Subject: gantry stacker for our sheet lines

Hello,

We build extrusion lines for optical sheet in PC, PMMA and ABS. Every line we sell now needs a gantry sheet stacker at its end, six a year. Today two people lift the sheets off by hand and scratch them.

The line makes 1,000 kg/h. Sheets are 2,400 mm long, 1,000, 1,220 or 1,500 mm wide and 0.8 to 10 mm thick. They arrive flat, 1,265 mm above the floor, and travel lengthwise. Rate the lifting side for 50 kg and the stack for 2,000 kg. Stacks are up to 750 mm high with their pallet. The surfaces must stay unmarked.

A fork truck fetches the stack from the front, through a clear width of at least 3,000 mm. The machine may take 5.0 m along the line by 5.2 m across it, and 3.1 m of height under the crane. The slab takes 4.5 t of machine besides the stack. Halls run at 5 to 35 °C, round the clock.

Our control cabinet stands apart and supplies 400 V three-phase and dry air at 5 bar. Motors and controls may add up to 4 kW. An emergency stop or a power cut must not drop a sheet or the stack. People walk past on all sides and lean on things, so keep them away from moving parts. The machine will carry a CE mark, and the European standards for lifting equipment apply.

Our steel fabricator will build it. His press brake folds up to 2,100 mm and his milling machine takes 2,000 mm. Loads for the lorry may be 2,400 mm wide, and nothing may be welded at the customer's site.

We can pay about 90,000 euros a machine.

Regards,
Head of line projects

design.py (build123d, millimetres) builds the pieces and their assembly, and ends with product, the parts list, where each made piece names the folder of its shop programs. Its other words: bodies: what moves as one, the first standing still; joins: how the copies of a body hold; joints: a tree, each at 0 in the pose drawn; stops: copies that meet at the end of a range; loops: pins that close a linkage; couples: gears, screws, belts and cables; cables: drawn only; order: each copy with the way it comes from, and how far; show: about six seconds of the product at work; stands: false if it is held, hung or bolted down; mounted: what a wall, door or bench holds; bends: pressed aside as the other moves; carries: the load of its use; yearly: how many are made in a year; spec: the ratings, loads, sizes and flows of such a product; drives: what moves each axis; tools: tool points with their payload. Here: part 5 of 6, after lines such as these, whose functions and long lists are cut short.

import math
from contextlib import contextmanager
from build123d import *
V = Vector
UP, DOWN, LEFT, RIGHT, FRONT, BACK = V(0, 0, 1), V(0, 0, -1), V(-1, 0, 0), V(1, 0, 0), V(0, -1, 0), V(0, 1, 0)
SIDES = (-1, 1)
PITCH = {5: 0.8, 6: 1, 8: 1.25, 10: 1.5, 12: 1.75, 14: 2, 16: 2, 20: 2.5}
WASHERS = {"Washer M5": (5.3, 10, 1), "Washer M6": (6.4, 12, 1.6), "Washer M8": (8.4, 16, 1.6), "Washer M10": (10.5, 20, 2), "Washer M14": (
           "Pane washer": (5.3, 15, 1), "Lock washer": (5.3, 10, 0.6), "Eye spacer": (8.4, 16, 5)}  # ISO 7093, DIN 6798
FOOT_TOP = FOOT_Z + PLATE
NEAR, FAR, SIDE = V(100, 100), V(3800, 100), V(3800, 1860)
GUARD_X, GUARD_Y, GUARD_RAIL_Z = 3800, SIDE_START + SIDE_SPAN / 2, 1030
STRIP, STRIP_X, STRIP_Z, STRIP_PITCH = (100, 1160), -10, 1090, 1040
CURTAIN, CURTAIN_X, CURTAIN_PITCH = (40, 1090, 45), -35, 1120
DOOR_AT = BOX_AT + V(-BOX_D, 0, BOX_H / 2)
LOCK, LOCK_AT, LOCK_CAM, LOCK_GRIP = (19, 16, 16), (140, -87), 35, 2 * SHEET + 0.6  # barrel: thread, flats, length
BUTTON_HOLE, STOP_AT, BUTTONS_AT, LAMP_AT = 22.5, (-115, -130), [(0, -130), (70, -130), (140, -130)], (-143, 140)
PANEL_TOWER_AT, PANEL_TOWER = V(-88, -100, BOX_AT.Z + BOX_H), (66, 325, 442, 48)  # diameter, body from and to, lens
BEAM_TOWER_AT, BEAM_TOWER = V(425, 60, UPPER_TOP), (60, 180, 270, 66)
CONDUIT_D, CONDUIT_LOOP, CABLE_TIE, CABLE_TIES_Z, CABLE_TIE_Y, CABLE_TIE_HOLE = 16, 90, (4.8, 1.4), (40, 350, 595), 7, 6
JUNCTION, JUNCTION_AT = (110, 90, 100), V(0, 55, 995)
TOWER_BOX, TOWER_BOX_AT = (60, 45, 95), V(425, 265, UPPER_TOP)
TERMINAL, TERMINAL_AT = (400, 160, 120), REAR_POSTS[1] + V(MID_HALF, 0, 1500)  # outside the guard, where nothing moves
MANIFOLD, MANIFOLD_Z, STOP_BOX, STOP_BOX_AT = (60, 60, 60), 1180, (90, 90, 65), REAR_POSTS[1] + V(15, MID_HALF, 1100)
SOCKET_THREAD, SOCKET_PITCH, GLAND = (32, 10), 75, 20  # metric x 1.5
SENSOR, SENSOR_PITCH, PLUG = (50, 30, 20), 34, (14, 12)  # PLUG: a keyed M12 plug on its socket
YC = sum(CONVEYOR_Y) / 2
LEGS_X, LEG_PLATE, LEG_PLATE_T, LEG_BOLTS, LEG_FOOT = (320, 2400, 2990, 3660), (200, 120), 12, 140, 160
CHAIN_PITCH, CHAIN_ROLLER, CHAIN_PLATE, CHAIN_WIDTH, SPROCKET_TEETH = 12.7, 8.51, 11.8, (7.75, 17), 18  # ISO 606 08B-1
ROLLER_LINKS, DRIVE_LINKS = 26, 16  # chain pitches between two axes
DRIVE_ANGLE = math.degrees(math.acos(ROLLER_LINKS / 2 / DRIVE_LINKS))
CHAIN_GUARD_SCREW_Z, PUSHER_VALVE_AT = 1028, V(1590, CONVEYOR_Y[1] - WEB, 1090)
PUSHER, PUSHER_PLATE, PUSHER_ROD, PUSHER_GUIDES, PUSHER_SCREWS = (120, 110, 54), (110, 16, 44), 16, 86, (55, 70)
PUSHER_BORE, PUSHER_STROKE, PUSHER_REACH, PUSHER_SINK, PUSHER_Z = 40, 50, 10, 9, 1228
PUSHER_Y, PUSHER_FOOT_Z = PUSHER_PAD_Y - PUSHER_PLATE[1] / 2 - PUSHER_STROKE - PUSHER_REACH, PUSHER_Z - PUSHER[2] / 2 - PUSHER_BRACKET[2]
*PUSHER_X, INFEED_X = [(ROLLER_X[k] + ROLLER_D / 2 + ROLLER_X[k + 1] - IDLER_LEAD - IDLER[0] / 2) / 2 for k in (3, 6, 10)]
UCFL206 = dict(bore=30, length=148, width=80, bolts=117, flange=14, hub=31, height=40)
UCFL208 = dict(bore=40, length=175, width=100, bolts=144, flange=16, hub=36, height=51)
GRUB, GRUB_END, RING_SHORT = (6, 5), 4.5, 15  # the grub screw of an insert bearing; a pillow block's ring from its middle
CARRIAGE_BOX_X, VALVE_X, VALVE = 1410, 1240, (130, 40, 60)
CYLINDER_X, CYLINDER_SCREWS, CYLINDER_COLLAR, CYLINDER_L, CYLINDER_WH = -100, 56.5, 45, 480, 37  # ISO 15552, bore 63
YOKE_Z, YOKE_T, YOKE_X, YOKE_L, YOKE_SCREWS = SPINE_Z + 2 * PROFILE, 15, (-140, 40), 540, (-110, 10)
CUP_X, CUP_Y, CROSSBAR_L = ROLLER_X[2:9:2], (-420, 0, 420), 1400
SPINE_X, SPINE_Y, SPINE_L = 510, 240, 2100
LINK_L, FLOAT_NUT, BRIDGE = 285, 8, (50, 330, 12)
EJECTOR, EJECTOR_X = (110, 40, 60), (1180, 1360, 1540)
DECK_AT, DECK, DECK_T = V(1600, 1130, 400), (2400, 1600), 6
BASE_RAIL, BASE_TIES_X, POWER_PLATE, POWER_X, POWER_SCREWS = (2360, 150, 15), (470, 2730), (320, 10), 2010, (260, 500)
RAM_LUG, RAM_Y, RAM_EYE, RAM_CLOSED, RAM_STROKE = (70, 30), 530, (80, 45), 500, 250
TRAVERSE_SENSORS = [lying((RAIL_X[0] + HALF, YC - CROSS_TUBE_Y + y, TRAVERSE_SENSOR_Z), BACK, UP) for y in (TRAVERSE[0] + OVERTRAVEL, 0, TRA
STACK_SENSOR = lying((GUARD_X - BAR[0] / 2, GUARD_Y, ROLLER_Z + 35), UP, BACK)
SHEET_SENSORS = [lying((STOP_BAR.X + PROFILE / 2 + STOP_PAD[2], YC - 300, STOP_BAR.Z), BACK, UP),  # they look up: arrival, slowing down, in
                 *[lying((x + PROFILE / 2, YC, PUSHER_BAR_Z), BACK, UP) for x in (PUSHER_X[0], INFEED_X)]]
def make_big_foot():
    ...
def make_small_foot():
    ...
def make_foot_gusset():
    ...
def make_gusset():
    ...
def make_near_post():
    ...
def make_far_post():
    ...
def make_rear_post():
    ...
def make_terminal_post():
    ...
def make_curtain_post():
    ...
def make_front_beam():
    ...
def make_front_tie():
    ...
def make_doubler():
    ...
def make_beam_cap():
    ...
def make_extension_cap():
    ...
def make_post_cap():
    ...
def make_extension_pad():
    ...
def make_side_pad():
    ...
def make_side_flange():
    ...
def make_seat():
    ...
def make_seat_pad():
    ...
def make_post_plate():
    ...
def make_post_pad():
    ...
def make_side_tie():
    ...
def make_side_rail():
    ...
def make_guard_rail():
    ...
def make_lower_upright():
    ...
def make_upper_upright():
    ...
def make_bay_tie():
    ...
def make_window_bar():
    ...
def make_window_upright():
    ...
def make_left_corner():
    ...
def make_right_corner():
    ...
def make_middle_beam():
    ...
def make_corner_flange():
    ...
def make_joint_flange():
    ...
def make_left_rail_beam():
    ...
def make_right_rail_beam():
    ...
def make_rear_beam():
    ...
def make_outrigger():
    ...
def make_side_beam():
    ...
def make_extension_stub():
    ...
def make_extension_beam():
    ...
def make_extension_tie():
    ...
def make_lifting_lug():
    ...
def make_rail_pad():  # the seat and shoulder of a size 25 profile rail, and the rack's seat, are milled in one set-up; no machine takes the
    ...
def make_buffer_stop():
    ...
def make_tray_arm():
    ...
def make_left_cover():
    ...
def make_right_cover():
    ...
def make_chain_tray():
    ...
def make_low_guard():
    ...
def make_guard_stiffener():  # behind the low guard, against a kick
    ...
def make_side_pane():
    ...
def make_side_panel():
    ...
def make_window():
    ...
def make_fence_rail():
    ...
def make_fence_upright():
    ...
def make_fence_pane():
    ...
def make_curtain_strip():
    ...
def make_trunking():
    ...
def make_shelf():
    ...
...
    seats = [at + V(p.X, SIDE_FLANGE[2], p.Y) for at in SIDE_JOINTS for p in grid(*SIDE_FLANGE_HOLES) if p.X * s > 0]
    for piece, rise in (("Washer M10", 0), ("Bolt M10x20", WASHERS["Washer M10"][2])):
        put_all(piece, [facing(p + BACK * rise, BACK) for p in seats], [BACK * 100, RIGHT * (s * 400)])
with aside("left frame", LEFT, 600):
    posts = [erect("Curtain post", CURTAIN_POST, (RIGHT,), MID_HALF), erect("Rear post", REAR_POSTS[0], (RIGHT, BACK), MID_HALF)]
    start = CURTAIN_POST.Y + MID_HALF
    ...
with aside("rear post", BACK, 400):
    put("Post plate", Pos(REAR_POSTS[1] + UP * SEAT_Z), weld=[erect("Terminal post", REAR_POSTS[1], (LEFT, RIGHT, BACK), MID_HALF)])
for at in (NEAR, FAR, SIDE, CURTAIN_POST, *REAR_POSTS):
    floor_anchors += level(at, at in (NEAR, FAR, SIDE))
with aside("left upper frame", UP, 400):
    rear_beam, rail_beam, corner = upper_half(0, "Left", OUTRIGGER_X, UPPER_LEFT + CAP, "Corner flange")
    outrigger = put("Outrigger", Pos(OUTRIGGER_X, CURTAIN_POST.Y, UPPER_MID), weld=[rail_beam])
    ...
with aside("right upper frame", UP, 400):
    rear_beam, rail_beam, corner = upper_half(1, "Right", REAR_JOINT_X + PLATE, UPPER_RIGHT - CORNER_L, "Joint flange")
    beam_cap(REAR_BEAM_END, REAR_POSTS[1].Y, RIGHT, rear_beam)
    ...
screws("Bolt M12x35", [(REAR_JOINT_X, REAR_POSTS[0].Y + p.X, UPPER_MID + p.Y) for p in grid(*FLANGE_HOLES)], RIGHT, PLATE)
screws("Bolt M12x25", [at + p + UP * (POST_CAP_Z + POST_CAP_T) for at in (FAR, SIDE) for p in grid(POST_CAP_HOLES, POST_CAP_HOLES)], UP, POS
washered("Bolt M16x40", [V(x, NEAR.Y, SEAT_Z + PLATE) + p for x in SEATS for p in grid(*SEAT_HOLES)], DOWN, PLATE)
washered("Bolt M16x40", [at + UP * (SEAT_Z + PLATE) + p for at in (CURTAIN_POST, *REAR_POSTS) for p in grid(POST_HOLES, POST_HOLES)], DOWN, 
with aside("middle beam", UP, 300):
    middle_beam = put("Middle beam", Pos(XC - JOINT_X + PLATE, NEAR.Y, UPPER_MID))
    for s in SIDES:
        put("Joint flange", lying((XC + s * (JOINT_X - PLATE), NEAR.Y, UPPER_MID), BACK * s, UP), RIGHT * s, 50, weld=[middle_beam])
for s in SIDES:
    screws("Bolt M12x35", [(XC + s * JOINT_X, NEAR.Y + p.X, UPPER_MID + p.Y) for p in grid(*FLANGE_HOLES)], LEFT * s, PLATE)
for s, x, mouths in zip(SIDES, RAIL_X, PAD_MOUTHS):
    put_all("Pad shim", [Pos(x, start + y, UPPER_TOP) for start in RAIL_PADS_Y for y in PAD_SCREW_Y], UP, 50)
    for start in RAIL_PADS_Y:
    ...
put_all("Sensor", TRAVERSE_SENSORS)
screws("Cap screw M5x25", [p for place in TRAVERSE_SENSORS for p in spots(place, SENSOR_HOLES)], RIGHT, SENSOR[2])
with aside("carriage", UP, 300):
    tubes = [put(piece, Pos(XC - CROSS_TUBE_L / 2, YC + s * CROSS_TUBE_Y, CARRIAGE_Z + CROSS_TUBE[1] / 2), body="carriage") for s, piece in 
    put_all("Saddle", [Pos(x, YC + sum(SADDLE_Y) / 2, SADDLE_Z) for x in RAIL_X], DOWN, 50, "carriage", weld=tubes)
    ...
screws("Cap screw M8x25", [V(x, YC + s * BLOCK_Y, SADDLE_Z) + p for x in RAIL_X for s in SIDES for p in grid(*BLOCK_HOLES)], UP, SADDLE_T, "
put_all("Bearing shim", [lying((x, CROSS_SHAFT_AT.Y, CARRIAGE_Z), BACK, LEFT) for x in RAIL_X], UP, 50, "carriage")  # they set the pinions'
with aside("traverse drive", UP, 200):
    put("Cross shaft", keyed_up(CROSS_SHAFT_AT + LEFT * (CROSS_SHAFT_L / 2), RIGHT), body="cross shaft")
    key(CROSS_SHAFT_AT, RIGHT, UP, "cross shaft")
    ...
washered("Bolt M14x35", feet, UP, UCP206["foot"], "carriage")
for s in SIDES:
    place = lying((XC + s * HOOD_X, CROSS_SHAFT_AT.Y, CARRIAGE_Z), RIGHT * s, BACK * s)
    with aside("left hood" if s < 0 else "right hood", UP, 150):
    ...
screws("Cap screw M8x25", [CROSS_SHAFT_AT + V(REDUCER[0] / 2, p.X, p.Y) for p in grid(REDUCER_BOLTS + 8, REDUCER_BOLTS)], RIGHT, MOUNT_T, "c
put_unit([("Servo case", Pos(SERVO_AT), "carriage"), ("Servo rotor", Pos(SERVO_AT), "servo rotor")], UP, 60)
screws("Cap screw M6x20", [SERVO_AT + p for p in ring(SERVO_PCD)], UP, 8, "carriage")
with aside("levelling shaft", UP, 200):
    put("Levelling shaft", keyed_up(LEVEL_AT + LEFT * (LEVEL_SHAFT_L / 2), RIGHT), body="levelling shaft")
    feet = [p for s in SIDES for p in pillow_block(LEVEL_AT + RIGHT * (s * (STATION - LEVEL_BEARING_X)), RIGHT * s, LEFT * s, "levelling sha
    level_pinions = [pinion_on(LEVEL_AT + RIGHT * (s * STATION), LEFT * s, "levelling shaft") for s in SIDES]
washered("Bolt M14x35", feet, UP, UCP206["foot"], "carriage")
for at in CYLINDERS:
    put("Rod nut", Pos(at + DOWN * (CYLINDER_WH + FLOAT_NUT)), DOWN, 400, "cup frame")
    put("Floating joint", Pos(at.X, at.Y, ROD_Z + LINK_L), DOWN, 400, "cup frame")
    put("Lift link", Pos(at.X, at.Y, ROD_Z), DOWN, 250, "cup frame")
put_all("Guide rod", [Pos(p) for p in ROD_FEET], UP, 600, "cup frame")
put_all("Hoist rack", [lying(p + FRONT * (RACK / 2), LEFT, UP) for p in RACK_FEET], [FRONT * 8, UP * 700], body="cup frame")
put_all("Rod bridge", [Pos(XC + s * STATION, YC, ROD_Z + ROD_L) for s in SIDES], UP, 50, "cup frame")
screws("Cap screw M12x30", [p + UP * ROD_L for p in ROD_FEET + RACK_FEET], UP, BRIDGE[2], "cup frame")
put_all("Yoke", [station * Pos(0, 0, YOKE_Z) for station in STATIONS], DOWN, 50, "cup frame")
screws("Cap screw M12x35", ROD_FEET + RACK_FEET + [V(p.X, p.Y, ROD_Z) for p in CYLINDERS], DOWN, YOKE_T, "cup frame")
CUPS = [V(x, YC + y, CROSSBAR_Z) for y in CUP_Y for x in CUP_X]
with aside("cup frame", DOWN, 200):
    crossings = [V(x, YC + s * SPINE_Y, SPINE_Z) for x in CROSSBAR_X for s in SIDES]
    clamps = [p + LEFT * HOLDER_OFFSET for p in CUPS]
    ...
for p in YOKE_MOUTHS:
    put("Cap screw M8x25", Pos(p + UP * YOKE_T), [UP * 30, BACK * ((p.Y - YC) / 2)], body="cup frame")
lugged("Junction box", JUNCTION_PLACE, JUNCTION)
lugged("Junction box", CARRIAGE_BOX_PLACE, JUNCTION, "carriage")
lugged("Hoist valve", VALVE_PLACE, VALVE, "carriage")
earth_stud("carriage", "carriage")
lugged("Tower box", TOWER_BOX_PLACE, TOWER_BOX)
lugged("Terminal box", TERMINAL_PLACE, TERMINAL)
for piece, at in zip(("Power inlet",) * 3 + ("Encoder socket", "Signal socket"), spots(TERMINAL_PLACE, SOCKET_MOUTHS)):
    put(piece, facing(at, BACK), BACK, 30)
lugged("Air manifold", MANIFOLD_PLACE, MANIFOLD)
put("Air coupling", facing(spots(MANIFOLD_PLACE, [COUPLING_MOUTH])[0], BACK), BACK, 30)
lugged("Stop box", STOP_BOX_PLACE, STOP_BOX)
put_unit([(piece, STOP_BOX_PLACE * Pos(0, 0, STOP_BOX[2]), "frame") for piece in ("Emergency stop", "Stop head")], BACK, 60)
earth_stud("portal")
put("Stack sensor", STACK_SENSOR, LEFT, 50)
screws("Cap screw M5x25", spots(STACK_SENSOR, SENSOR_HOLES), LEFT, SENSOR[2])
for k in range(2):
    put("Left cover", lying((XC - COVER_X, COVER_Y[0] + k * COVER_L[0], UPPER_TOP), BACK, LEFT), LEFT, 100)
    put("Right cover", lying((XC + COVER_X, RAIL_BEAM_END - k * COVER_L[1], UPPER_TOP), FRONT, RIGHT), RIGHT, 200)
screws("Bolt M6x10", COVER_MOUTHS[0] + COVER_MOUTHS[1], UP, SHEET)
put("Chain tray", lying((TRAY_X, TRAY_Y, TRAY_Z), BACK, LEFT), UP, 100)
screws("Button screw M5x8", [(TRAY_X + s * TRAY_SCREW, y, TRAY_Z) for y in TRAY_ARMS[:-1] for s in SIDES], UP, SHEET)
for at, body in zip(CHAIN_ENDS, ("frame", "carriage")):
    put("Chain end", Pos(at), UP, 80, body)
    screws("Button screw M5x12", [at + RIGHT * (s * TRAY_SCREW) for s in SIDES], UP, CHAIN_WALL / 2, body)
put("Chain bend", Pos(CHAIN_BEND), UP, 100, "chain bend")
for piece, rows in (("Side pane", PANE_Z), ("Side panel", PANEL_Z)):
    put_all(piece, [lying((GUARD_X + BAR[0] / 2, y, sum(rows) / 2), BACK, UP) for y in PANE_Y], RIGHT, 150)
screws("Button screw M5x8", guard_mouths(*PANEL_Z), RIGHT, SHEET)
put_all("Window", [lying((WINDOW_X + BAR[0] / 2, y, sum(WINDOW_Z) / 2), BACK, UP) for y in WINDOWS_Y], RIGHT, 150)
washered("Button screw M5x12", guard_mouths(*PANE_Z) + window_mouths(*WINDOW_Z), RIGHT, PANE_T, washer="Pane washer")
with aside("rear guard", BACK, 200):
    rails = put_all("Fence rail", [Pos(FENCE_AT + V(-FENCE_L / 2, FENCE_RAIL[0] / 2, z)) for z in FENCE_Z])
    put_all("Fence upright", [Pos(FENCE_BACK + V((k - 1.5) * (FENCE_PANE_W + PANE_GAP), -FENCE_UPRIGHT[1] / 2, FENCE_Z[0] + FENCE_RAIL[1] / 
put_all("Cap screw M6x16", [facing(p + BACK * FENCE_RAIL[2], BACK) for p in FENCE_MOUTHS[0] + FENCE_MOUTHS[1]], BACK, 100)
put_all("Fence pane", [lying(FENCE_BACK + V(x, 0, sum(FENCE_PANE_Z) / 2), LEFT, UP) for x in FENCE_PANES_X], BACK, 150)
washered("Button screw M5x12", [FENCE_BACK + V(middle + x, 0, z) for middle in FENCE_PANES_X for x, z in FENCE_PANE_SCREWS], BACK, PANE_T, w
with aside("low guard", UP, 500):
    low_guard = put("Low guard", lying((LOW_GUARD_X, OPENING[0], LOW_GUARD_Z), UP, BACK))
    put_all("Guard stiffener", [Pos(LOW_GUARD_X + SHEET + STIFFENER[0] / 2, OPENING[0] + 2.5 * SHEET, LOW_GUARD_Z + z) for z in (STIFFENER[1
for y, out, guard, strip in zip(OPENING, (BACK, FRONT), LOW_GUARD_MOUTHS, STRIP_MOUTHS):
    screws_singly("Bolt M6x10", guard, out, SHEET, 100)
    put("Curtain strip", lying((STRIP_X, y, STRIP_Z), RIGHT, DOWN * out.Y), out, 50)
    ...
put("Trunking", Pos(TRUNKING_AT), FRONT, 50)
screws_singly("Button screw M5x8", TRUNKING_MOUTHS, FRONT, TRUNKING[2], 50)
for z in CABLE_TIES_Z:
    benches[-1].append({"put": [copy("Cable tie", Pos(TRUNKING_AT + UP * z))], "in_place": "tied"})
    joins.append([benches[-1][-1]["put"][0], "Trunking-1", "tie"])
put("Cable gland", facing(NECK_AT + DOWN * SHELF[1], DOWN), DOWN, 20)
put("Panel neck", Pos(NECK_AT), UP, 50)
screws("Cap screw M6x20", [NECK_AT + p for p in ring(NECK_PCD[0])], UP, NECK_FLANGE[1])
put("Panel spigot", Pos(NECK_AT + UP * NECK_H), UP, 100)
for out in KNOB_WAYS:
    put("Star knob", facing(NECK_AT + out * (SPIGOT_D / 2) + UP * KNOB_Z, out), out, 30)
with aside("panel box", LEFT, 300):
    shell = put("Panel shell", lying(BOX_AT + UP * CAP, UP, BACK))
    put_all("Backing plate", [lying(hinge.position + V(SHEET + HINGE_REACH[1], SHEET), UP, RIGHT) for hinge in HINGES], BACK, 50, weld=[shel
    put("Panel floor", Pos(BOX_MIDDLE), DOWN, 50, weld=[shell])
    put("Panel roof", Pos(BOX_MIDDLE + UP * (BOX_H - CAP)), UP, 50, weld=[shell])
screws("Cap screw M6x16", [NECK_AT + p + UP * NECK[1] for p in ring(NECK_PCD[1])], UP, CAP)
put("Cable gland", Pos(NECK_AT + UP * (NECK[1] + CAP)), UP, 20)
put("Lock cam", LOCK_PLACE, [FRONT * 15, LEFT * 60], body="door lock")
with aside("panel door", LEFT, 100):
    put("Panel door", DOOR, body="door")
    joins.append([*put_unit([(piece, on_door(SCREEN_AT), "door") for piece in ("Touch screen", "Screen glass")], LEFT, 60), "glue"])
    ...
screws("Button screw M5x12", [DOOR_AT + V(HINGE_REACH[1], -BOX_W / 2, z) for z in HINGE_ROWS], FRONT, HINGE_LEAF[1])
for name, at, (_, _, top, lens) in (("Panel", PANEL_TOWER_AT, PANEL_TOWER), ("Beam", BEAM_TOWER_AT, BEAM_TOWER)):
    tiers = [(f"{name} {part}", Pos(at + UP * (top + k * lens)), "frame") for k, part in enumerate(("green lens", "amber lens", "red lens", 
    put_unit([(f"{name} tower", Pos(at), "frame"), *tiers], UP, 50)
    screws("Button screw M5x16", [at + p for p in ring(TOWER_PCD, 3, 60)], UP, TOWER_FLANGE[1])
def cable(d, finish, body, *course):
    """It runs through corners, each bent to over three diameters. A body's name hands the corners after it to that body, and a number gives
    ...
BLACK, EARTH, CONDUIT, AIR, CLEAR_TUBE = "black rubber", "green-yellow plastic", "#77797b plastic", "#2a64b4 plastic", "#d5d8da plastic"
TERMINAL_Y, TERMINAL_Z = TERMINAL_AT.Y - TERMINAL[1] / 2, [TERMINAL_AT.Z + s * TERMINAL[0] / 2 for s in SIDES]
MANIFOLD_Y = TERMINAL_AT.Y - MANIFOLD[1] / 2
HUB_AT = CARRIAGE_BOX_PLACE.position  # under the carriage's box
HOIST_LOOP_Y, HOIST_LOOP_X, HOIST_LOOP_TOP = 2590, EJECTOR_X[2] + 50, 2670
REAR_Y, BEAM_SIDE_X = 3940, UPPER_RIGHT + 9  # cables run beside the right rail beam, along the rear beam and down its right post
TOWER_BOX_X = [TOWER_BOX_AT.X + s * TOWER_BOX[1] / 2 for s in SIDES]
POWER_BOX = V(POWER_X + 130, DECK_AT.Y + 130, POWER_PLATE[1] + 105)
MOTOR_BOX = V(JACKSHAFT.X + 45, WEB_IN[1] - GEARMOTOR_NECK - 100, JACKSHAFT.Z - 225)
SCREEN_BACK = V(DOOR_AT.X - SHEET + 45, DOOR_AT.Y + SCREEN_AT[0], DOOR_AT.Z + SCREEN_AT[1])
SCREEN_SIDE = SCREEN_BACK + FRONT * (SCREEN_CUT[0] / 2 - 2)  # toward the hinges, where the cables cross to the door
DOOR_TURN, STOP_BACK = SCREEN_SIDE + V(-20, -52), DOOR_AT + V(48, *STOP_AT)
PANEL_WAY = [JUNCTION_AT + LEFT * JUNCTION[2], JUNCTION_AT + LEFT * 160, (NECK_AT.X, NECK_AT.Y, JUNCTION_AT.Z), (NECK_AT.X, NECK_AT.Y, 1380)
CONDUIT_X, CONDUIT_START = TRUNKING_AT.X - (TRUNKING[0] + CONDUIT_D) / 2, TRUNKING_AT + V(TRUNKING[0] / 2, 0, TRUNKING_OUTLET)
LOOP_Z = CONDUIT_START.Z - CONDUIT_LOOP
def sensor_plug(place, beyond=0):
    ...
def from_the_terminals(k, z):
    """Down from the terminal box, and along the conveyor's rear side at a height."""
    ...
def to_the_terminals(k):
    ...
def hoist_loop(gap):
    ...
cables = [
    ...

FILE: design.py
    cable(12, BLACK, "carriage", (VALVE_X + 40, HUB_AT.Y - VALVE[1] / 2, HUB_AT.Z + 25), (VALVE_X + 40, HOIST_LOOP_Y, HUB_AT.Z + 25), (HUB_AT.X - 13, HOIST_LOOP_Y, HUB_AT.Z + 25), 88, *hoist_loop(13)),  # the ejectors' air
    *[cable(12, BLACK, "cup frame", (a + EJECTOR[0] / 2, YC - SPINE_Y, YOKE_Z + 40), (b - EJECTOR[0] / 2, YC - SPINE_Y, YOKE_Z + 40)) for a, b in zip(EJECTOR_X, EJECTOR_X[1:])],
    # Down at the rear: gear motor, power unit, pusher valve, emergency stop
    cable(12, BLACK, "frame", *from_the_terminals(1, 800), (3500, REAR_Y - 15, 800), (3500, MOTOR_BOX.Y, 800), (MOTOR_BOX.X, MOTOR_BOX.Y, 800), MOTOR_BOX),
    cable(12, BLACK, "frame", *from_the_terminals(0, 7), (3450, REAR_Y - 15, 7), (3300, 3500, 7), (2200, 2600, 7), (2200, 2000, 22), (2200, 1400, 22), POWER_BOX + V(90, 0, 0), POWER_BOX),
    cable(12, BLACK, "frame", *from_the_terminals(2, 950), (PUSHER_VALVE_AT.X, REAR_Y - 15, 950), (PUSHER_VALVE_AT.X, 3720, 950), PUSHER_VALVE_AT + FRONT * 124, PUSHER_VALVE_AT + FRONT * (VALVE[2] + PLUG[1])),
    cable(8, AIR, "frame", *[(TERMINAL_AT.X + 25, y, z) for y, z in ((MANIFOLD_Y, MANIFOLD_Z - 12), (REAR_Y - 15, MANIFOLD_Z - 12), (REAR_Y - 15, 970))], (1720, REAR_Y - 15, 970), (1720, 3720, 970), (1720, 3720, 1090),
          PUSHER_VALVE_AT + V(130, -30), PUSHER_VALVE_AT + V(VALVE[0] / 2, -30)),
    cable(7, BLACK, "frame", STOP_BOX_AT + V(STOP_BOX[1] / 2, 20), *[(TERMINAL_AT.X + 90, y, z) for y, z in ((STOP_BOX_AT.Y + 20, STOP_BOX_AT.Z), (TERMINAL_AT.Y + 50, MANIFOLD_Z), (TERMINAL_AT.Y + 50, TERMINAL_Z[0]))]),
    # To the front: tower box, trunking, junction box, panel
    cable(14, BLACK, "frame", (TOWER_BOX_X[1], 250, 2130), (520, 250, 2130), (600, 185, 2124), (2372, 185, 2124), (2372, 2380, 2116), *to_the_terminals(0)),
    cable(6, BLACK, "frame", TOWER_BOX_AT + V(0, -TOWER_BOX[0] / 2, 25), BEAM_TOWER_AT + V(0, 26, 25)),

    cable(12, BLACK, "frame", (TOWER_BOX_X[1], 265, 2160), (500, 265, 2160), (480, -20, 2150), (341, -20, 1897), (252, -20, 1745), (159, -15, 1715), 37, (159, -15, CONDUIT_START.Z), CONDUIT_START),
    cable(CONDUIT_D, CONDUIT, "frame", CONDUIT_START, CONDUIT_LOOP,
          *[(CONDUIT_X + (CONDUIT_LOOP + 2) * a, y, LOOP_Z + (CONDUIT_LOOP + 2) * b) for a, y, b in ((2, -15, 1), (2, -20, -1), (0, -20, -1))],
          3.3 * CONDUIT_D, (CONDUIT_X, -20, 1090), (10, -110, 1085), (-35, -110, JUNCTION_AT.Z), (-35, -8, JUNCTION_AT.Z)),
    cable(12, BLACK, "frame", *PANEL_WAY, DOOR_TURN, SCREEN_SIDE + LEFT * 20),
    cable(5, BLACK, "frame", PANEL_TOWER_AT + UP * PANEL_TOWER[1], PANEL_TOWER_AT + DOWN * 30, PANEL_TOWER_AT + V(0, -160, -30), "door", SCREEN_SIDE + V(-10, -72, 30), SCREEN_SIDE + V(-10, 0, 30)),
    # Light curtain and sensors
    cable(5, BLACK, "frame", (CURTAIN_X - CURTAIN[0] / 2, 230, JUNCTION_AT.Z), (-85, 230, JUNCTION_AT.Z), (-85, JUNCTION_AT.Y + JUNCTION[1] / 2, JUNCTION_AT.Z)),
    cable(5, CONDUIT, "frame", (CURTAIN_X, 1845, STRIP_Z + CURTAIN[1] / 2), (CURTAIN_X, 1845, 1700), (CURTAIN_X, 1815, 1800), (CURTAIN_X, 1815, 1922), (355, 1845, 1922), (355, 265, 1922), (355, 265, 2160), (TOWER_BOX_X[0], 265, 2160)),
    cable(5, CONDUIT, "frame", sensor_plug(STACK_SENSOR), sensor_plug(STACK_SENSOR, 25), sensor_plug(STACK_SENSOR, 25) + UP * 80, (3770, GUARD_Y, 1400), (3770, GUARD_Y, 1632), (3770, 1700, 1632), (3640, 1700, 1632), (3640, SIDE.Y, 1928),
          (BEAM_SIDE_X, SIDE.Y, 1928), (BEAM_SIDE_X, 2000, 1928), *to_the_terminals(4)),
]
for place, z, s, rise in zip(SHEET_SENSORS, (1100, 1080, 1040), (-1, -1, 1), (10, -10, -10)):
    at, entry = sensor_plug(place), PUSHER_VALVE_AT + V(s * VALVE[0] / 2, -15, rise)
    turn = entry + RIGHT * (s * 100)
    cables.append(cable(5, BLACK, "frame", at, (at.X, at.Y, z), (turn.X, at.Y, z), turn, entry))
for k, place in enumerate(TRAVERSE_SENSORS):
    at, z, y = sensor_plug(place), 2025 - 8 * k, 278 - 8 * k
    cables.append(cable(5, BLACK, "frame", at, (at.X, at.Y, z), (at.X, y, z), (at.X, y, 2190), (TOWER_BOX_X[1], y, 2190)))
for k, place in enumerate(TABLE_SENSORS):
    turn, entry = sensor_plug(place, 20), POWER_BOX + V(0, 35 - 70 * k, -35)
    cables.append(cable(5, BLACK, "frame", sensor_plug(place), turn, (turn.X, entry.Y, entry.Z), entry))
cables.append(cable(4, BLACK, "frame", 3.3 * 12, *PANEL_WAY, 3.3 * 4, DOOR_TURN, STOP_BACK + RIGHT * 20, STOP_BACK))  # the emergency stop's own lead, in the sleeve of the panel's cable
for k, (y, z) in enumerate((LAMP_AT, *BUTTONS_AT)):
    at, entry = DOOR_AT + V(43, y, z), SCREEN_BACK + V(0, 30 * k + 10, -60)
    cables.append(cable(4, BLACK, "door", at, (entry.X + 25, at.Y, at.Z), entry + RIGHT * 25, entry))

# Air, vacuum and oil
for s, at in zip(SIDES, CYLINDERS):
    for k, port in enumerate((V(0, -37.5, 50), V(0, -35.5, 134), V(0, -37.5, CYLINDER_L - 20))):  # rod lock, rod end, cap end
        start = V(VALVE_X + s * (10 + 15 * k), HUB_AT.Y + VALVE[1] / 2, HUB_AT.Z + 22 + 12 * k)
        lane = start + BACK * (28 + 12 * k)
        cables.append(cable(8, AIR, "carriage", start, lane, (at.X, lane.Y, lane.Z), at + port + FRONT * 60, at + port))
    reeds, entry = at + V(-20 * s, -35.5, 190), HUB_AT + V(40 * s, JUNCTION[1] / 2, 90)
    cables.append(cable(4, BLACK, "carriage", reeds, (reeds.X, entry.Y + 25, entry.Z), entry + BACK * 25, entry))
for s, x in zip(SIDES, PUSHER_X):
    for k, y in enumerate((PUSHER_Y - 20, PUSHER_Y - PUSHER[1] + 20)):
        start, port = PUSHER_VALVE_AT + V(s * (25 + 20 * k), -VALVE[2]), V(x - s * 50, y, PUSHER_Z - PUSHER[2] / 2)
        cables.append(cable(8, AIR, "frame", start, start + FRONT * 80, (start.X, 3000, 450 + 60 * k), (start.X + 120, 2800, 450 + 60 * k), (port.X, y, 950), port))
    reeds, entry = V(x - s * 50, PUSHER_Y - PUSHER[1] / 2, PUSHER_Z - PUSHER[2] / 2), PUSHER_VALVE_AT + V(s * VALVE[0] / 2, -45, -10)
    cables.append(cable(4, BLACK, "frame", reeds, (reeds.X, reeds.Y, 950), entry + RIGHT * (s * 30), entry))
for k, at in enumerate(CUPS):
    row, column = divmod(k, len(CUP_X))
    port, z = V(EJECTOR_X[row] + 24 * column - 36, YC - SPINE_Y, YOKE_Z + EJECTOR[2]), YOKE_Z + 92 + 9 * column
    cables.append(cable(8, CLEAR_TUBE, "cup frame", port, (port.X, port.Y, z), (port.X, at.Y + 70, z), (at.X, at.Y + 70, z), (at.X, at.Y, z), at + UP * 20))
for s, end in ENDS.items():
    out = RAM_WAY.cross(BACK)
    port, block = arm_point(1, *RAM_FOOT, s * RAM_Y) + RAM_WAY * 75 + out * 70, V(POWER_X - 65, DECK_AT.Y - 10 + s * 20, 100)
    cables.append(cable(14, BLACK, f"{end} barrel", port, port + out * 55, port + out * 55 + FRONT * (s * 250), "frame", (1150, block.Y + s * 60, 20), (1700, block.Y, 20), block + LEFT * 100, block))


if __name__ == "__main__":
    assembly = Compound(children=[
        *[place * piece for piece in [make_base_rail()] for place in places["Base rail"]],  # Base rail
        *[place * piece for piece in [make_base_tie()] for place in places["Base tie"]],  # Base tie
        places["Power plate"][0] * make_power_plate(),  # Power plate-1
        *[place * piece for piece in [make_hinge_lug()] for place in places["Hinge lug"]],  # Hinge lug
        *[place * piece for piece in [make_wheel_keeper()] for place in places["Wheel keeper"]],  # Wheel keeper
        *[place * piece for piece in [make_landing_pad()] for place in places["Landing pad"]],  # Landing pad
        *[place * piece for piece in [make_landing_post()] for place in places["Landing post"]],  # Landing post
        *[place * piece for piece in [make_prop_socket()] for place in places["Prop socket"]],  # Prop socket
        *[place * piece for piece in [make_washer(WASHERS["Lock washer"])] for place in places["Lock washer"]],  # Lock washer
        *[place * piece for piece in [make_ring_terminal()] for place in places["Ring terminal"]],  # Ring terminal
        *[place * piece for piece in [make_washer(WASHERS["Washer M5"])] for place in places["Washer M5"]],  # Washer M5
        *[place * piece for piece in [make_cap_screw(5, 8)] for place in places["Cap screw M5x8"]],  # Cap screw M5x8
        *[place * piece for piece in [make_anchor(BASE_RAIL[2])] for place in places["Base anchor"]],  # Base anchor
        *[place * piece for piece in [make_sensor()] for place in places["Sensor"]],  # Sensor
        *[place * piece for piece in [make_cap_screw(5, 25)] for place in places["Cap screw M5x25"]],  # Cap screw M5x25
        *[place * piece for piece in [make_outer_arm()] for place in places["Outer arm"]],  # Outer arm
        places["Outer tube"][0] * make_outer_tube(),  # Outer tube-1
        *[place * piece for piece in [make_ram_lug()] for place in places["Ram lug"]],  # Ram lug
        *[place * piece for piece in [make_centre_boss()] for place in places["Centre boss"]],  # Centre boss
        *[place * piece for piece in [make_arm_bush()] for place in places["Arm bush"]],  # Arm bush
        *[place * piece for piece in [make_centre_bush()] for place in places["Centre bush"]],  # Centre bush
        *[place * piece for piece in [make_wheel_pin()] for place in places["Wheel pin"]],  # Wheel pin
        *[place * piece for piece in [make_cap_screw(6, 20)] for place in places["Cap screw M6x20"]],  # Cap screw M6x20
        *[place * piece for piece in [make_grease_nipple()] for place in places["Grease nipple"]],  # Grease nipple
        *[place * piece for piece in [make_wheel()] for place in places["Wheel"]],  # Wheel
        *[place * piece for piece in [make_wheel_bush()] for place in places["Wheel bush"]],  # Wheel bush
        *[place * piece for piece in [make_circlip()] for place in places["Circlip"]],  # Circlip
        *[place * piece for piece in [make_inner_arm()] for place in places["Inner arm"]],  # Inner arm
        places["Inner tube"][0] * make_inner_tube(),  # Inner tube-1
        places["Arm tie"][0] * make_arm_tie(),  # Arm tie-1
        *[place * piece for piece in [make_centre_block()] for place in places["Centre block"]],  # Centre block
        places["Centre tube"][0] * make_centre_tube(),  # Centre tube-1
        *[place * piece for piece in [make_hinge_pin()] for place in places["Hinge pin"]],  # Hinge pin
        *[place * piece for piece in [make_thrust_ring()] for place in places["Thrust ring"]],  # Thrust ring
        *[place * piece for piece in [make_centre_pin()] for place in places["Centre pin"]],  # Centre pin
        *[place * piece for piece in [make_bolt(12, 120)] for place in places["Bolt M12x120"]],  # Bolt M12x120
        *[place * piece for piece in [make_ram_barrel()] for place in places["Ram barrel"]],  # Ram barrel
        *[place * piece for piece in [make_ram_rod()] for place in places["Ram rod"]],  # Ram rod
        *[place * piece for piece in [make_ram_pin()] for place in places["Ram pin"]],  # Ram pin
        places["Power unit"][0] * make_power_unit(),  # Power unit-1
        *[place * piece for piece in [make_cap_screw(8, 14)] for place in places["Cap screw M8x14"]],  # Cap screw M8x14
        *[place * piece for piece in [make_long_skirt()] for place in places["Long skirt"]],  # Long skirt
        *[place * piece for piece in [make_end_skirt()] for place in places["End skirt"]],  # End skirt
        *[place * piece for piece in [make_deck_rib()] for place in places["Deck rib"]],  # Deck rib
        *[place * piece for piece in [make_hinge_stringer()] for place in places["Hinge stringer"]],  # Hinge stringer
        *[place * piece for piece in [make_track_stringer()] for place in places["Track stringer"]],  # Track stringer
        places["Prop lug"][0] * make_prop_lug(),  # Prop lug-1
        places["Deck plate"][0] * make_deck_plate(),  # Deck plate-1
        places["Deck lip"][0] * make_deck_lip(),  # Deck lip-1
        *[place * piece for piece in [make_lip_cap()] for place in places["Lip cap"]],  # Lip cap
        *[place * piece for piece in [make_flange_housing(UCFL208)] for place in places["Deck bearing"]],  # Deck bearing
        *[place * piece for piece in [make_flange_ring(UCFL208)] for place in places["Deck bearing ring"]],  # Deck bearing ring
        *[place * piece for piece in [make_bolt(14, 35)] for place in places["Bolt M14x35"]],  # Bolt M14x35
        *[place * piece for piece in [make_nut(14, 21, 12.8)] for place in places["Nut M14"]],  # Nut M14
        *[place * piece for piece in [make_prop_hub()] for place in places["Prop hub"]],  # Prop hub
        *[place * piece for piece in [make_service_prop()] for place in places["Service prop"]],  # Service prop
        places["Prop crank"][0] * make_prop_crank(),  # Prop crank-1
        places["Prop shaft"][0] * make_prop_shaft(),  # Prop shaft-1
        *[place * piece for piece in [make_cap_screw(8, 50)] for place in places["Cap screw M8x50"]],  # Cap screw M8x50
        *[place * piece for piece in [make_cap_screw(8, 40)] for place in places["Cap screw M8x40"]],  # Cap screw M8x40
        *[place * piece for piece in [make_set_screw(6, 5)] for place in places["Set screw M6x5"]],  # Set screw M6x5
        *[place * piece for piece in [make_washer(WASHERS["Washer M8"])] for place in places["Washer M8"]],  # Washer M8
        *[place * piece for piece in [make_washer(WASHERS["Eye spacer"])] for place in places["Eye spacer"]],  # Eye spacer
        places["Gas spring tube"][0] * make_gas_spring_eyes_tube(),  # Gas spring tube-1
        places["Gas spring rod"][0] * make_gas_spring_eyes_rod(),  # Gas spring rod-1
        *[place * piece for piece in [make_shoulder_screw()] for place in places["Shoulder screw"]],  # Shoulder screw
        *[place * piece for piece in [make_leg_foot()] for place in places["Leg foot"]],  # Leg foot
        *[place * piece for piece in [make_leg()] for place in places["Leg"]],  # Leg
        *[place * piece for piece in [make_stand_tie()] for place in places["Stand tie"]],  # Stand tie
        *[place * piece for piece in [make_stand_rail()] for place in places["Stand rail"]],  # Stand rail
        *[place * piece for piece in [make_leg_plate()] for place in places["Leg plate"]],  # Leg plate
        *[place * piece for piece in [make_leg_gusset()] for place in places["Leg gusset"]],  # Leg gusset
        places["Front side"][0] * make_front_side(),  # Front side-1
        *[place * piece for piece in [make_nut(10, 16, 8.4)] for place in places["Nut M10"]],  # Nut M10
        *[place * piece for piece in [make_bolt(10, 30)] for place in places["Bolt M10x30"]],  # Bolt M10x30
        places["Stop bar"][0] * make_stop_bar(),  # Stop bar-1
        *[place * piece for piece in [make_pusher_bar()] for place in places["Pusher bar"]],  # Pusher bar
        *[place * piece for piece in [make_button_screw(8, 25)] for place in places["Button screw M8x25"]],  # Button screw M8x25
        *[place * piece for piece in [make_slot_nut(8)] for place in places["Slot nut"]],  # Slot nut
        *[place * piece for piece in [make_slot_nut(5)] for place in places["Small slot nut"]],  # Small slot nut
        places["Stop pad"][0] * make_stop_pad(),  # Stop pad-1
        *[place * piece for piece in [make_cap_screw(8, 25)] for place in places["Cap screw M8x25"]],  # Cap screw M8x25
        *[place * piece for piece in [make_sheet_sensor()] for place in places["Sheet sensor"]],  # Sheet sensor
        *[place * piece for piece in [make_cap_screw(5, 30)] for place in places["Cap screw M5x30"]],  # Cap screw M5x30
        places["Rear side"][0] * make_rear_side(),  # Rear side-1
        places["Pusher valve"][0] * make_valve(),  # Pusher valve-1
        *[place * piece for piece in [make_button_screw(5, 10)] for place in places["Button screw M5x10"]],  # Button screw M5x10
        places["Gearmotor case"][0] * make_gearmotor_case(),  # Gearmotor case-1
        places["Gearmotor output"][0] * make_gearmotor_output(),  # Gearmotor output-1
        *[place * piece for piece in [make_button_screw(8, 20)] for place in places["Button screw M8x20"]],  # Button screw M8x20
        *[place * piece for piece in [make_roller_tube()] for place in places["Roller tube"]],  # Roller tube
        places["End journal"][0] * make_end_journal(),  # End journal-1
        *[place * piece for piece in [make_drive_journal()] for place in places["Drive journal"]],  # Drive journal
        *[place * piece for piece in [make_roller_cover()] for place in places["Roller cover"]],  # Roller cover
        *[place * piece for piece in [make_flange_housing(UCFL206)] for place in places["Flange bearing"]],  # Flange bearing
        *[place * piece for piece in [make_flange_ring(UCFL206)] for place in places["Flange bearing ring"]],  # Flange bearing ring
        *[place * piece for piece in [make_idle_journal()] for place in places["Idle journal"]],  # Idle journal
        *[place * piece for piece in [make_idler_axle()] for place in places["Idler axle"]],  # Idler axle
        *[place * piece for piece in [make_idler_roller()] for place in places["Idler roller"]],  # Idler roller
        *[place * piece for piece in [make_pusher_bracket()] for place in places["Pusher bracket"]],  # Pusher bracket
        *[place * piece for piece in [make_cap_screw(8, 20)] for place in places["Cap screw M8x20"]],  # Cap screw M8x20
        *[place * piece for piece in [make_pusher_cylinder()] for place in places["Pusher cylinder"]],  # Pusher cylinder
        *[place * piece for piece in [make_pusher_rod()] for place in places["Pusher rod"]],  # Pusher rod
        *[place * piece for piece in [make_cap_screw(6, 55)] for place in places["Cap screw M6x55"]],  # Cap screw M6x55
        *[place * piece for piece in [make_pusher_pad()] for place in places["Pusher pad"]],  # Pusher pad
        places["Jackshaft"][0] * make_jackshaft(),  # Jackshaft-1
        *[place * piece for piece in [make_key()] for place in places["Key"]],  # Key
        *[place * piece for piece in [make_sprocket()] for place in places["Sprocket"]],  # Sprocket
        *[place * piece for piece in [make_set_screw(8, 12)] for place in places["Set screw M8x12"]],  # Set screw M8x12
        *[place * piece for piece in [make_chain(ROLLER_LINKS)] for place in places["Roller chain"]],  # Roller chain
        *[place * piece for piece in [make_chain(DRIVE_LINKS, -DRIVE_ANGLE * SPROCKET_TEETH / 360 % 1)] for place in places["Drive chain"]],  # Drive chain
        *[place * piece for piece in [make_chain_guard()] for place in places["Chain guard"]],  # Chain guard
        *[place * piece for piece in [make_guard_end()] for place in places["Guard end"]],  # Guard end
        *[place * piece for piece in [make_button_screw(6, 8)] for place in places["Button screw M6x8"]],  # Button screw M6x8
        *[place * piece for piece in [make_guide_bracket()] for place in places["Guide bracket"]],  # Guide bracket
        *[place * piece for piece in [make_button_screw(6, 16)] for place in places["Button screw M6x16"]],  # Button screw M6x16
        places["Guide rail"][0] * make_guide_rail(),  # Guide rail-1
        *[place * piece for piece in [make_guide_arm()] for place in places["Guide arm"]],  # Guide arm
        *[place * piece for piece in [make_cap_screw(8, 16)] for place in places["Cap screw M8x16"]],  # Cap screw M8x16
        *[place * piece for piece in [make_anchor(LEG_PLATE_T)] for place in places["Leg anchor"]],  # Leg anchor
        *[place * piece for piece in [make_big_foot()] for place in places["Big foot"]],  # Big foot
        places["Near post"][0] * make_near_post(),  # Near post-1
        *[place * piece for piece in [make_foot_gusset()] for place in places["Foot gusset"]],  # Foot gusset
        *[place * piece for piece in [make_far_post()] for place in places["Far post"]],  # Far post
        places["Front tie"][0] * make_front_tie(),  # Front tie-1
        places["Front beam"][0] * make_front_beam(),  # Front beam-1

        *[place * piece for piece in [make_beam_cap()] for place in places["Beam cap"]],  # Beam cap
        places["Doubler"][0] * make_doubler(),  # Doubler-1
        *[place * piece for piece in [make_seat()] for place in places["Seat"]],  # Seat
        *[place * piece for piece in [make_gusset()] for place in places["Gusset"]],  # Gusset
        *[place * piece for piece in [make_post_cap()] for place in places["Post cap"]],  # Post cap
        *[place * piece for piece in [make_side_pad()] for place in places["Side pad"]],  # Side pad
        places["Shelf"][0] * make_shelf(),  # Shelf-1
        *[place * piece for piece in [make_shelf_cap()] for place in places["Shelf cap"]],  # Shelf cap
        places["Side tie"][0] * make_side_tie(),  # Side tie-1
        places["Lower upright"][0] * make_lower_upright(),  # Lower upright-1
        places["Guard rail"][0] * make_guard_rail(),  # Guard rail-1
        places["Upper upright"][0] * make_upper_upright(),  # Upper upright-1
        places["Side rail"][0] * make_side_rail(),  # Side rail-1
        *[place * piece for piece in [make_side_flange()] for place in places["Side flange"]],  # Side flange
        *[place * piece for piece in [make_washer(WASHERS["Washer M10"])] for place in places["Washer M10"]],  # Washer M10
        *[place * piece for piece in [make_bolt(10, 20)] for place in places["Bolt M10x20"]],  # Bolt M10x20
        *[place * piece for piece in [make_small_foot()] for place in places["Small foot"]],  # Small foot
        places["Curtain post"][0] * make_curtain_post(),  # Curtain post-1
        places["Rear post"][0] * make_rear_post(),  # Rear post-1
        places["Bay tie"][0] * make_bay_tie(),  # Bay tie-1
        *[place * piece for piece in [make_window_bar()] for place in places["Window bar"]],  # Window bar
        places["Window upright"][0] * make_window_upright(),  # Window upright-1
        *[place * piece for piece in [make_post_plate()] for place in places["Post plate"]],  # Post plate
        places["Terminal post"][0] * make_terminal_post(),  # Terminal post-1
        *[place * piece for piece in [make_nut(20, 30, 18)] for place in places["Nut M20"]],  # Nut M20
        *[place * piece for piece in [make_bolt(20, 100)] for place in places["Bolt M20x100"]],  # Bolt M20x100
        *[place * piece for piece in [make_anchor(FOOT_TOP)] for place in places["Post anchor"]],  # Post anchor
        *[place * piece for piece in [make_rear_beam()] for place in places["Rear beam"]],  # Rear beam
        places["Left rail beam"][0] * make_left_rail_beam(),  # Left rail beam-1
        places["Left corner"][0] * make_left_corner(),  # Left corner-1
        *[place * piece for piece in [make_corner_flange()] for place in places["Corner flange"]],  # Corner flange
        *[place * piece for piece in [make_seat_pad()] for place in places["Seat pad"]],  # Seat pad
        *[place * piece for piece in [make_post_pad()] for place in places["Post pad"]],  # Post pad
        *[place * piece for piece in [make_buffer_stop()] for place in places["Buffer stop"]],  # Buffer stop
        places["Outrigger"][0] * make_outrigger(),  # Outrigger-1
        places["Side beam"][0] * make_side_beam(),  # Side beam-1
        *[place * piece for piece in [make_lifting_lug()] for place in places["Lifting lug"]],  # Lifting lug
        places["Right rail beam"][0] * make_right_rail_beam(),  # Right rail beam-1
        places["Right corner"][0] * make_right_corner(),  # Right corner-1
        *[place * piece for piece in [make_joint_flange()] for place in places["Joint flange"]],  # Joint flange
        places["Extension stub"][0] * make_extension_stub(),  # Extension stub-1
        places["Extension beam"][0] * make_extension_beam(),  # Extension beam-1
        *[place * piece for piece in [make_extension_cap()] for place in places["Extension cap"]],  # Extension cap
        *[place * piece for piece in [make_extension_pad()] for place in places["Extension pad"]],  # Extension pad
        places["Extension tie"][0] * make_extension_tie(),  # Extension tie-1
        *[place * piece for piece in [make_tray_arm()] for place in places["Tray arm"]],  # Tray arm
        *[place * piece for piece in [make_bolt(12, 35)] for place in places["Bolt M12x35"]],  # Bolt M12x35
        *[place * piece for piece in [make_bolt(12, 25)] for place in places["Bolt M12x25"]],  # Bolt M12x25
        *[place * piece for piece in [make_washer(WASHERS["Washer M16"])] for place in places["Washer M16"]],  # Washer M16
        *[place * piece for piece in [make_bolt(16, 40)] for place in places["Bolt M16x40"]],  # Bolt M16x40
        places["Middle beam"][0] * make_middle_beam(),  # Middle beam-1
        *[place * piece for piece in [make_pad_shim()] for place in places["Pad shim"]],  # Pad shim
        *[place * piece for piece in [make_rail_pad()] for place in places["Rail pad"]],  # Rail pad
        *[place * piece for piece in [make_washer(WASHERS["Washer M6"])] for place in places["Washer M6"]],  # Washer M6
        *[place * piece for piece in [make_cap_screw(6, 30)] for place in places["Cap screw M6x30"]],  # Cap screw M6x30
        *[place * piece for piece in [make_cap_screw(6, 25)] for place in places["Cap screw M6x25"]],  # Cap screw M6x25
        *[place * piece for piece in [make_rail()] for place in places["Rail"]],  # Rail
        *[place * piece for piece in [make_rail_block()] for place in places["Rail block"]],  # Rail block
        *[place * piece for piece in [make_rack()] for place in places["Rack"]],  # Rack
        *[place * piece for piece in [make_cap_screw(8, 30)] for place in places["Cap screw M8x30"]],  # Cap screw M8x30
        *[place * piece for piece in [make_buffer()] for place in places["Buffer"]],  # Buffer
        places["Front cross tube"][0] * make_front_cross_tube(),  # Front cross tube-1
        places["Rear cross tube"][0] * make_rear_cross_tube(),  # Rear cross tube-1
        *[place * piece for piece in [make_saddle()] for place in places["Saddle"]],  # Saddle
        *[place * piece for piece in [make_guide_plate()] for place in places["Guide plate"]],  # Guide plate
        *[place * piece for piece in [make_hoist_plate()] for place in places["Hoist plate"]],  # Hoist plate
        places["Reducer mount"][0] * make_reducer_mount(),  # Reducer mount-1
        places["Sensor flag"][0] * make_sensor_flag(),  # Sensor flag-1
        places["Chain mast"][0] * make_chain_mast(),  # Chain mast-1
        places["Chain arm"][0] * make_chain_arm(),  # Chain arm-1
        *[place * piece for piece in [make_ball_bush()] for place in places["Ball bush"]],  # Ball bush
        *[place * piece for piece in [make_cap_screw(6, 16)] for place in places["Cap screw M6x16"]],  # Cap screw M6x16
        *[place * piece for piece in [make_hoist_cylinder()] for place in places["Hoist cylinder"]],  # Hoist cylinder
        *[place * piece for piece in [make_hoist_piston()] for place in places["Hoist piston"]],  # Hoist piston
        *[place * piece for piece in [make_bearing_shim()] for place in places["Bearing shim"]],  # Bearing shim
        places["Cross shaft"][0] * make_cross_shaft(),  # Cross shaft-1
        places["Reducer case"][0] * make_reducer_case(),  # Reducer case-1
        places["Reducer output"][0] * make_reducer_output(),  # Reducer output-1
        places["Reducer input"][0] * make_reducer_input(),  # Reducer input-1
        *[place * piece for piece in [make_pinion()] for place in places["Pinion"]],  # Pinion
        *[place * piece for piece in [make_pillow_housing()] for place in places["Pillow block"]],  # Pillow block
        *[place * piece for piece in [make_pillow_ring()] for place in places["Pillow block ring"]],  # Pillow block ring
        *[place * piece for piece in [make_washer(WASHERS["Washer M14"])] for place in places["Washer M14"]],  # Washer M14
        *[place * piece for piece in [make_pinion_hood()] for place in places["Pinion hood"]],  # Pinion hood
        *[place * piece for piece in [make_hood_cheek()] for place in places["Hood cheek"]],  # Hood cheek
        places["Servo case"][0] * make_servo_case(),  # Servo case-1
        places["Servo rotor"][0] * make_servo_rotor(),  # Servo rotor-1
        places["Levelling shaft"][0] * make_levelling_shaft(),  # Levelling shaft-1
        *[place * piece for piece in [make_nut(16, 24, FLOAT_NUT)] for place in places["Rod nut"]],  # Rod nut
        *[place * piece for piece in [make_floating_joint()] for place in places["Floating joint"]],  # Floating joint
        *[place * piece for piece in [make_lift_link()] for place in places["Lift link"]],  # Lift link
        *[place * piece for piece in [make_guide_rod()] for place in places["Guide rod"]],  # Guide rod
        *[place * piece for piece in [make_hoist_rack()] for place in places["Hoist rack"]],  # Hoist rack
        *[place * piece for piece in [make_rod_bridge()] for place in places["Rod bridge"]],  # Rod bridge
        *[place * piece for piece in [make_cap_screw(12, 30)] for place in places["Cap screw M12x30"]],  # Cap screw M12x30
        *[place * piece for piece in [make_yoke()] for place in places["Yoke"]],  # Yoke
        *[place * piece for piece in [make_cap_screw(12, 35)] for place in places["Cap screw M12x35"]],  # Cap screw M12x35
        *[place * piece for piece in [make_spine()] for place in places["Spine"]],  # Spine
        *[place * piece for piece in [make_crossbar()] for place in places["Crossbar"]],  # Crossbar
        *[place * piece for piece in [make_cup_holder()] for place in places["Cup holder"]],  # Cup holder
        *[place * piece for piece in [make_push_in_fitting()] for place in places["Push-in fitting"]],  # Push-in fitting
        *[place * piece for piece in [make_cup_fitting()] for place in places["Cup fitting"]],  # Cup fitting
        *[place * piece for piece in [make_cup()] for place in places["Cup"]],  # Cup
        *[place * piece for piece in [make_ejector()] for place in places["Ejector"]],  # Ejector
        *[place * piece for piece in [make_junction_box()] for place in places["Junction box"]],  # Junction box
        places["Hoist valve"][0] * make_valve(),  # Hoist valve-1
        places["Tower box"][0] * make_tower_box(),  # Tower box-1
        places["Terminal box"][0] * make_terminal_box(),  # Terminal box-1
        *[place * piece for piece in [make_socket(7)] for place in places["Power inlet"]],  # Power inlet
        places["Encoder socket"][0] * make_socket(12),  # Encoder socket-1
        places["Signal socket"][0] * make_socket(24),  # Signal socket-1
        places["Air manifold"][0] * make_air_manifold(),  # Air manifold-1
        places["Air coupling"][0] * make_air_coupling(),  # Air coupling-1
        places["Stop box"][0] * make_stop_box(),  # Stop box-1
        *[place * piece for piece in [make_stop_shroud()] for place in places["Emergency stop"]],  # Emergency stop
        *[place * piece for piece in [make_stop_head()] for place in places["Stop head"]],  # Stop head
        places["Stack sensor"][0] * make_sensor(),  # Stack sensor-1
        *[place * piece for piece in [make_left_cover()] for place in places["Left cover"]],  # Left cover
        *[place * piece for piece in [make_right_cover()] for place in places["Right cover"]],  # Right cover
        *[place * piece for piece in [make_bolt(6, 10)] for place in places["Bolt M6x10"]],  # Bolt M6x10
        places["Chain tray"][0] * make_chain_tray(),  # Chain tray-1
        *[place * piece for piece in [make_button_screw(5, 8)] for place in places["Button screw M5x8"]],  # Button screw M5x8
        *[place * piece for piece in [make_chain_end()] for place in places["Chain end"]],  # Chain end
        *[place * piece for piece in [make_button_screw(5, 12)] for place in places["Button screw M5x12"]],  # Button screw M5x12
        places["Chain bend"][0] * make_chain_bend(),  # Chain bend-1
        *[place * piece for piece in [make_side_pane()] for place in places["Side pane"]],  # Side pane
        *[place * piece for piece in [make_side_panel()] for place in places["Side panel"]],  # Side panel
        *[place * piece for piece in [make_window()] for place in places["Window"]],  # Window
        *[place * piece for piece in [make_washer(WASHERS["Pane washer"])] for place in places["Pane washer"]],  # Pane washer
        *[place * piece for piece in [make_fence_rail()] for place in places["Fence rail"]],  # Fence rail
        *[place * piece for piece in [make_fence_upright()] for place in places["Fence upright"]],  # Fence upright
        *[place * piece for piece in [make_fence_pane()] for place in places["Fence pane"]],  # Fence pane
        places["Low guard"][0] * make_low_guard(),  # Low guard-1
        *[place * piece for piece in [make_guard_stiffener()] for place in places["Guard stiffener"]],  # Guard stiffener
        *[place * piece for piece in [make_curtain_strip()] for place in places["Curtain strip"]],  # Curtain strip
        *[place * piece for piece in [make_button_screw(6, 12)] for place in places["Button screw M6x12"]],  # Button screw M6x12
        *[place * piece for piece in [make_light_curtain()] for place in places["Light curtain"]],  # Light curtain
        places["Trunking"][0] * make_trunking(),  # Trunking-1
        *[place * piece for piece in [make_cable_tie()] for place in places["Cable tie"]],  # Cable tie
        *[place * piece for piece in [make_cable_gland()] for place in places["Cable gland"]],  # Cable gland
        places["Panel neck"][0] * make_panel_neck(),  # Panel neck-1
        places["Panel spigot"][0] * make_panel_spigot(),  # Panel spigot-1
        *[place * piece for piece in [make_star_knob()] for place in places["Star knob"]],  # Star knob
        places["Panel shell"][0] * make_panel_shell(),  # Panel shell-1
        *[place * piece for piece in [make_backing_plate()] for place in places["Backing plate"]],  # Backing plate
        places["Panel floor"][0] * make_panel_floor(),  # Panel floor-1
        places["Panel roof"][0] * make_panel_roof(),  # Panel roof-1
        places["Lock cam"][0] * make_lock_cam(),  # Lock cam-1
        places["Panel door"][0] * make_panel_door(),  # Panel door-1
        places["Touch screen"][0] * make_screen_bezel(),  # Touch screen-1
        places["Screen glass"][0] * make_screen_glass(),  # Screen glass-1
        places["Red button"][0] * make_button(),  # Red button-1
        places["Green button"][0] * make_button(),  # Green button-1
        places["Black button"][0] * make_button(),  # Black button-1
        places["Warning lamp"][0] * make_warning_lamp(),  # Warning lamp-1
        *[place * piece for piece in [make_nut(22, 27, 6)] for place in places["Button nut"]],  # Button nut
        places["Lock barrel"][0] * make_lock_barrel(),  # Lock barrel-1
        places["Lock nut"][0] * make_nut(LOCK[0], 22, 3),  # Lock nut-1
        *[place * piece for piece in [make_fixed_leaf()] for place in places["Fixed leaf"]],  # Fixed leaf
        *[place * piece for piece in [make_door_leaf()] for place in places["Door leaf"]],  # Door leaf
        places["Panel tower"][0] * make_panel_tower(),  # Panel tower-1
        places["Panel green lens"][0] * make_lens(PANEL_TOWER),  # Panel green lens-1
        places["Panel amber lens"][0] * make_lens(PANEL_TOWER),  # Panel amber lens-1
        places["Panel red lens"][0] * make_lens(PANEL_TOWER),  # Panel red lens-1
        places["Panel tower cap"][0] * make_tower_cap(PANEL_TOWER),  # Panel tower cap-1
        *[place * piece for piece in [make_button_screw(5, 16)] for place in places["Button screw M5x16"]],  # Button screw M5x16
        places["Beam tower"][0] * make_beam_tower(),  # Beam tower-1
        places["Beam green lens"][0] * make_lens(BEAM_TOWER),  # Beam green lens-1
        places["Beam amber lens"][0] * make_lens(BEAM_TOWER),  # Beam amber lens-1
        places["Beam red lens"][0] * make_lens(BEAM_TOWER),  # Beam red lens-1
        places["Beam tower cap"][0] * make_tower_cap(BEAM_TOWER),  # Beam tower cap-1
    ])


CREAM, WHITE, GREEN, GREY, YELLOW = "#e8ddca paint", "#e0e2d6 paint", "#3f9a55 paint", "#8b8d90 paint", "#c9b23c paint"
S235, S355, DC01, C45, ALUMINIUM = "mild steel S235", "structural steel S355", "steel DC01", "steel C45", "aluminium 6061-T6"
MADE = [
    (S235, CREAM, "Big foot, Small foot, Foot gusset, Gusset, Near post, Rear post, Terminal post, Curtain post, Front beam, Beam cap, Seat, Seat pad, Post plate, Post pad, Upper upright, Bay tie, "
                  "Window bar, Window upright, Fence rail, Fence upright, Left corner, Right corner, Middle beam, Corner flange, Joint flange, Left rail beam, Right rail beam, Rear beam, Outrigger, Side beam, "
                  "Lifting lug, Buffer stop, Tray arm, Shelf, Shelf cap, Saddle, Front cross tube, Rear cross tube, Hoist plate, Guide plate, Reducer mount, "
                  "Sensor flag, Panel floor, Panel roof, Backing plate, Front side, Rear side, Leg, Leg foot, Leg plate, Leg gusset, Stand rail, Stand tie"),
    (S235, WHITE, "Far post, Front tie, Doubler, Extension cap, Post cap, Extension pad, Side pad, Side flange, Side tie, Side rail, Extension stub, Extension beam, Extension tie"),
    (S235, GREY, "Guard rail, Lower upright, Chain mast, Chain arm"),
    (S235, "#4a4d50 paint", "Curtain strip"),
    (S235, "zinc steel", "Guide bracket, Guide arm, Pusher bracket, Rod bridge"),
    (S235, "bright steel", "Roller tube, Rail pad"),
    (S355, "bright steel", "Idle journal, End journal, Drive journal, Prop shaft"),
    (DC01, CREAM, "Left cover, Right cover, Chain tray, Chain guard, Guard end, Panel shell, Panel door"),
    (DC01, "#cfc2a8 paint", "Side panel"),
    (DC01, YELLOW, "Low guard, Pinion hood, Hood cheek"),
    (S235, YELLOW, "Guard stiffener"),
    (S235, GREEN, "Base rail, Base tie, Power plate, Wheel keeper, Landing pad, Landing post, Long skirt, End skirt, Deck rib, Hinge stringer, Track stringer, Deck lip, Lip cap"),
    (S235, GREEN, "Prop lug, Service prop, Prop hub, Prop crank, Prop socket, Centre tube, Arm tie"),
    (S355, GREEN, "Hinge lug, Ram lug, Inner arm, Outer arm, Centre boss, Centre block, Inner tube, Outer tube"),
    (S235, "#77747a steel", "Deck plate"),
    (C45, "blackened steel", "Pinion, Hoist rack, Wheel, Hinge pin, Ram pin, Wheel pin"),
    (C45, GREEN, "Centre pin"),
    (C45, "bright steel", "Cross shaft, Levelling shaft, Jackshaft, Lift link"),
    ("hardened shaft steel", "chrome", "Guide rod"),
    ("phosphor bronze", "bronze", "Arm bush, Centre bush, Wheel bush, Thrust ring"),
    (ALUMINIUM, "anodised aluminium", "Panel neck, Panel spigot, Yoke, Cup holder"),
    ("aluminium 5052-H32", "aluminium", "Guide rail"),
    ("aluminium 6063-T6", "anodised aluminium", "Spine, Crossbar, Stop bar, Pusher bar, Trunking"),
    ("PC", "clear", "Side pane, Window, Fence pane"),
    ("acetal (POM)", "white plastic", "Stop pad, Pusher pad"),
    ("rubber EPDM", "#6b6e72 rubber", "Roller cover"),
]


def threads(d, mouths, way, depth, male=False, pitch=None):
    return [{"male": male, "d": d, "pitch": pitch or PITCH[d], "from": list(V(p)), "to": list(V(p) + way * depth)} for p in mouths]


def grub_thread(bore, end):
    return threads(GRUB[0], [(bore / 2 + GRUB[1], 0, end - GRUB_END)], LEFT, GRUB[1])


def bought(name, material, finish, grams, *tapped, **more):
    return {"bought": name, "material": material, "finish": finish, "grams": grams, **({"threads": [t for some in tapped for t in some]} if tapped else {}), **more}


ORIGIN = [(0, 0, 0)]
STANDARDS = {"Bolt": "ISO4017", "Cap screw": "ISO4762", "Button screw": "ISO7380", "Set screw": "ISO4026", "Nut": "ISO4032", "Washer": "ISO7089"}
FLANGE_UNIT, DECK_UNIT = "two-bolt flange bearing, series 206, bore 30, 19.5 kN", "two-bolt flange bearing, series 208, bore 40, 29.1 kN"
PILLOW_UNIT, GAS_SPRING = "pedestal bearing, series 206, bore 30, 19.5 kN", "gas spring with eyes 10/22, stroke 100, length 304, 600 N"
IDLER_UNIT = "conveyor roller 50 x 1590, aluminium tube on ball bearings, axle 12 tapped M8"
RAIL_SET = "profile rail and carriages 25, flanged, 3060 long, 26.5 kN"
REDUCER_UNIT = "right-angle hollow-shaft servo reducer 20:1, 110 N m, bore 30"
SERVO = "AC servo motor 750 W 230 V 3000 rpm 2.39 N m, high-inertia rotor of 2 kg cm2, with 24 V spring brake and absolute encoder"
AIR_CYLINDER = "ISO 15552 air cylinder 63 x 300 with rod lock, end cushions and reed switches, 1400 N pull at 5 bar"
GEARMOTOR = "worm gear motor 0.75 kW 400 V, 15:1, 93 rpm, 60 N m, hollow shaft 30, with thermal protector"
PUSHER_UNIT = "compact guided air cylinder, bore 40, stroke 50, plain bearings, with reed switches, 528 N pull at 5 bar"
RAM = "hydraulic cylinder 100/56 x 250, single-acting, with hose-burst valve, eye ends for 40 mm pins, 180 bar"
CUP_UNIT = "bellows suction cup 80 mm, 1.5 folds, silicone, G1/4 male, 170 N"
HINGE_UNIT, LOCK_UNIT = "corner hinge for enclosures, 64 long, with a stop at 110 degrees", "cam lock M19x1, quarter turn, with key, nut and cranked cam"
SCREEN_UNIT, STOP_UNIT = "touch panel 12 inch 24 V 15 W, with I/O module for eight inputs and eight outputs", "emergency stop button 22 mm, 40 mm head, twist release, 2 NC, with shroud"
BUTTON_THREAD, SOCKET_MALE = threads(22, ORIGIN, DOWN, 14, True, 1.5), threads(SOCKET_THREAD[0], ORIGIN, DOWN, SOCKET_THREAD[1], True, 1.5)

# Screws on carriage, cup frame, shafts and table go in with medium threadlocker, which is not listed among the joins
pieces = {name: {"folder": name.lower().replace(" ", "_"), "material": material, "finish": finish} for material, finish, names in MADE for name in names.split(", ")}
pieces |= {name: {"bought": f"{STANDARDS[kind]} {size}"} for name in places for kind, _, size in [name.rpartition(" ")] if kind in STANDARDS}
pieces["Bolt M20x100"]["finish"] = pieces["Nut M20"]["finish"] = "blackened steel"
pieces |= {
    "Post anchor": bought("floor anchor M16 with washer and nut, for a plate on jack screws", "steel", "zinc steel", 145),
    "Leg anchor": bought("floor anchor M16 with washer and nut", "steel", "zinc steel", 100),
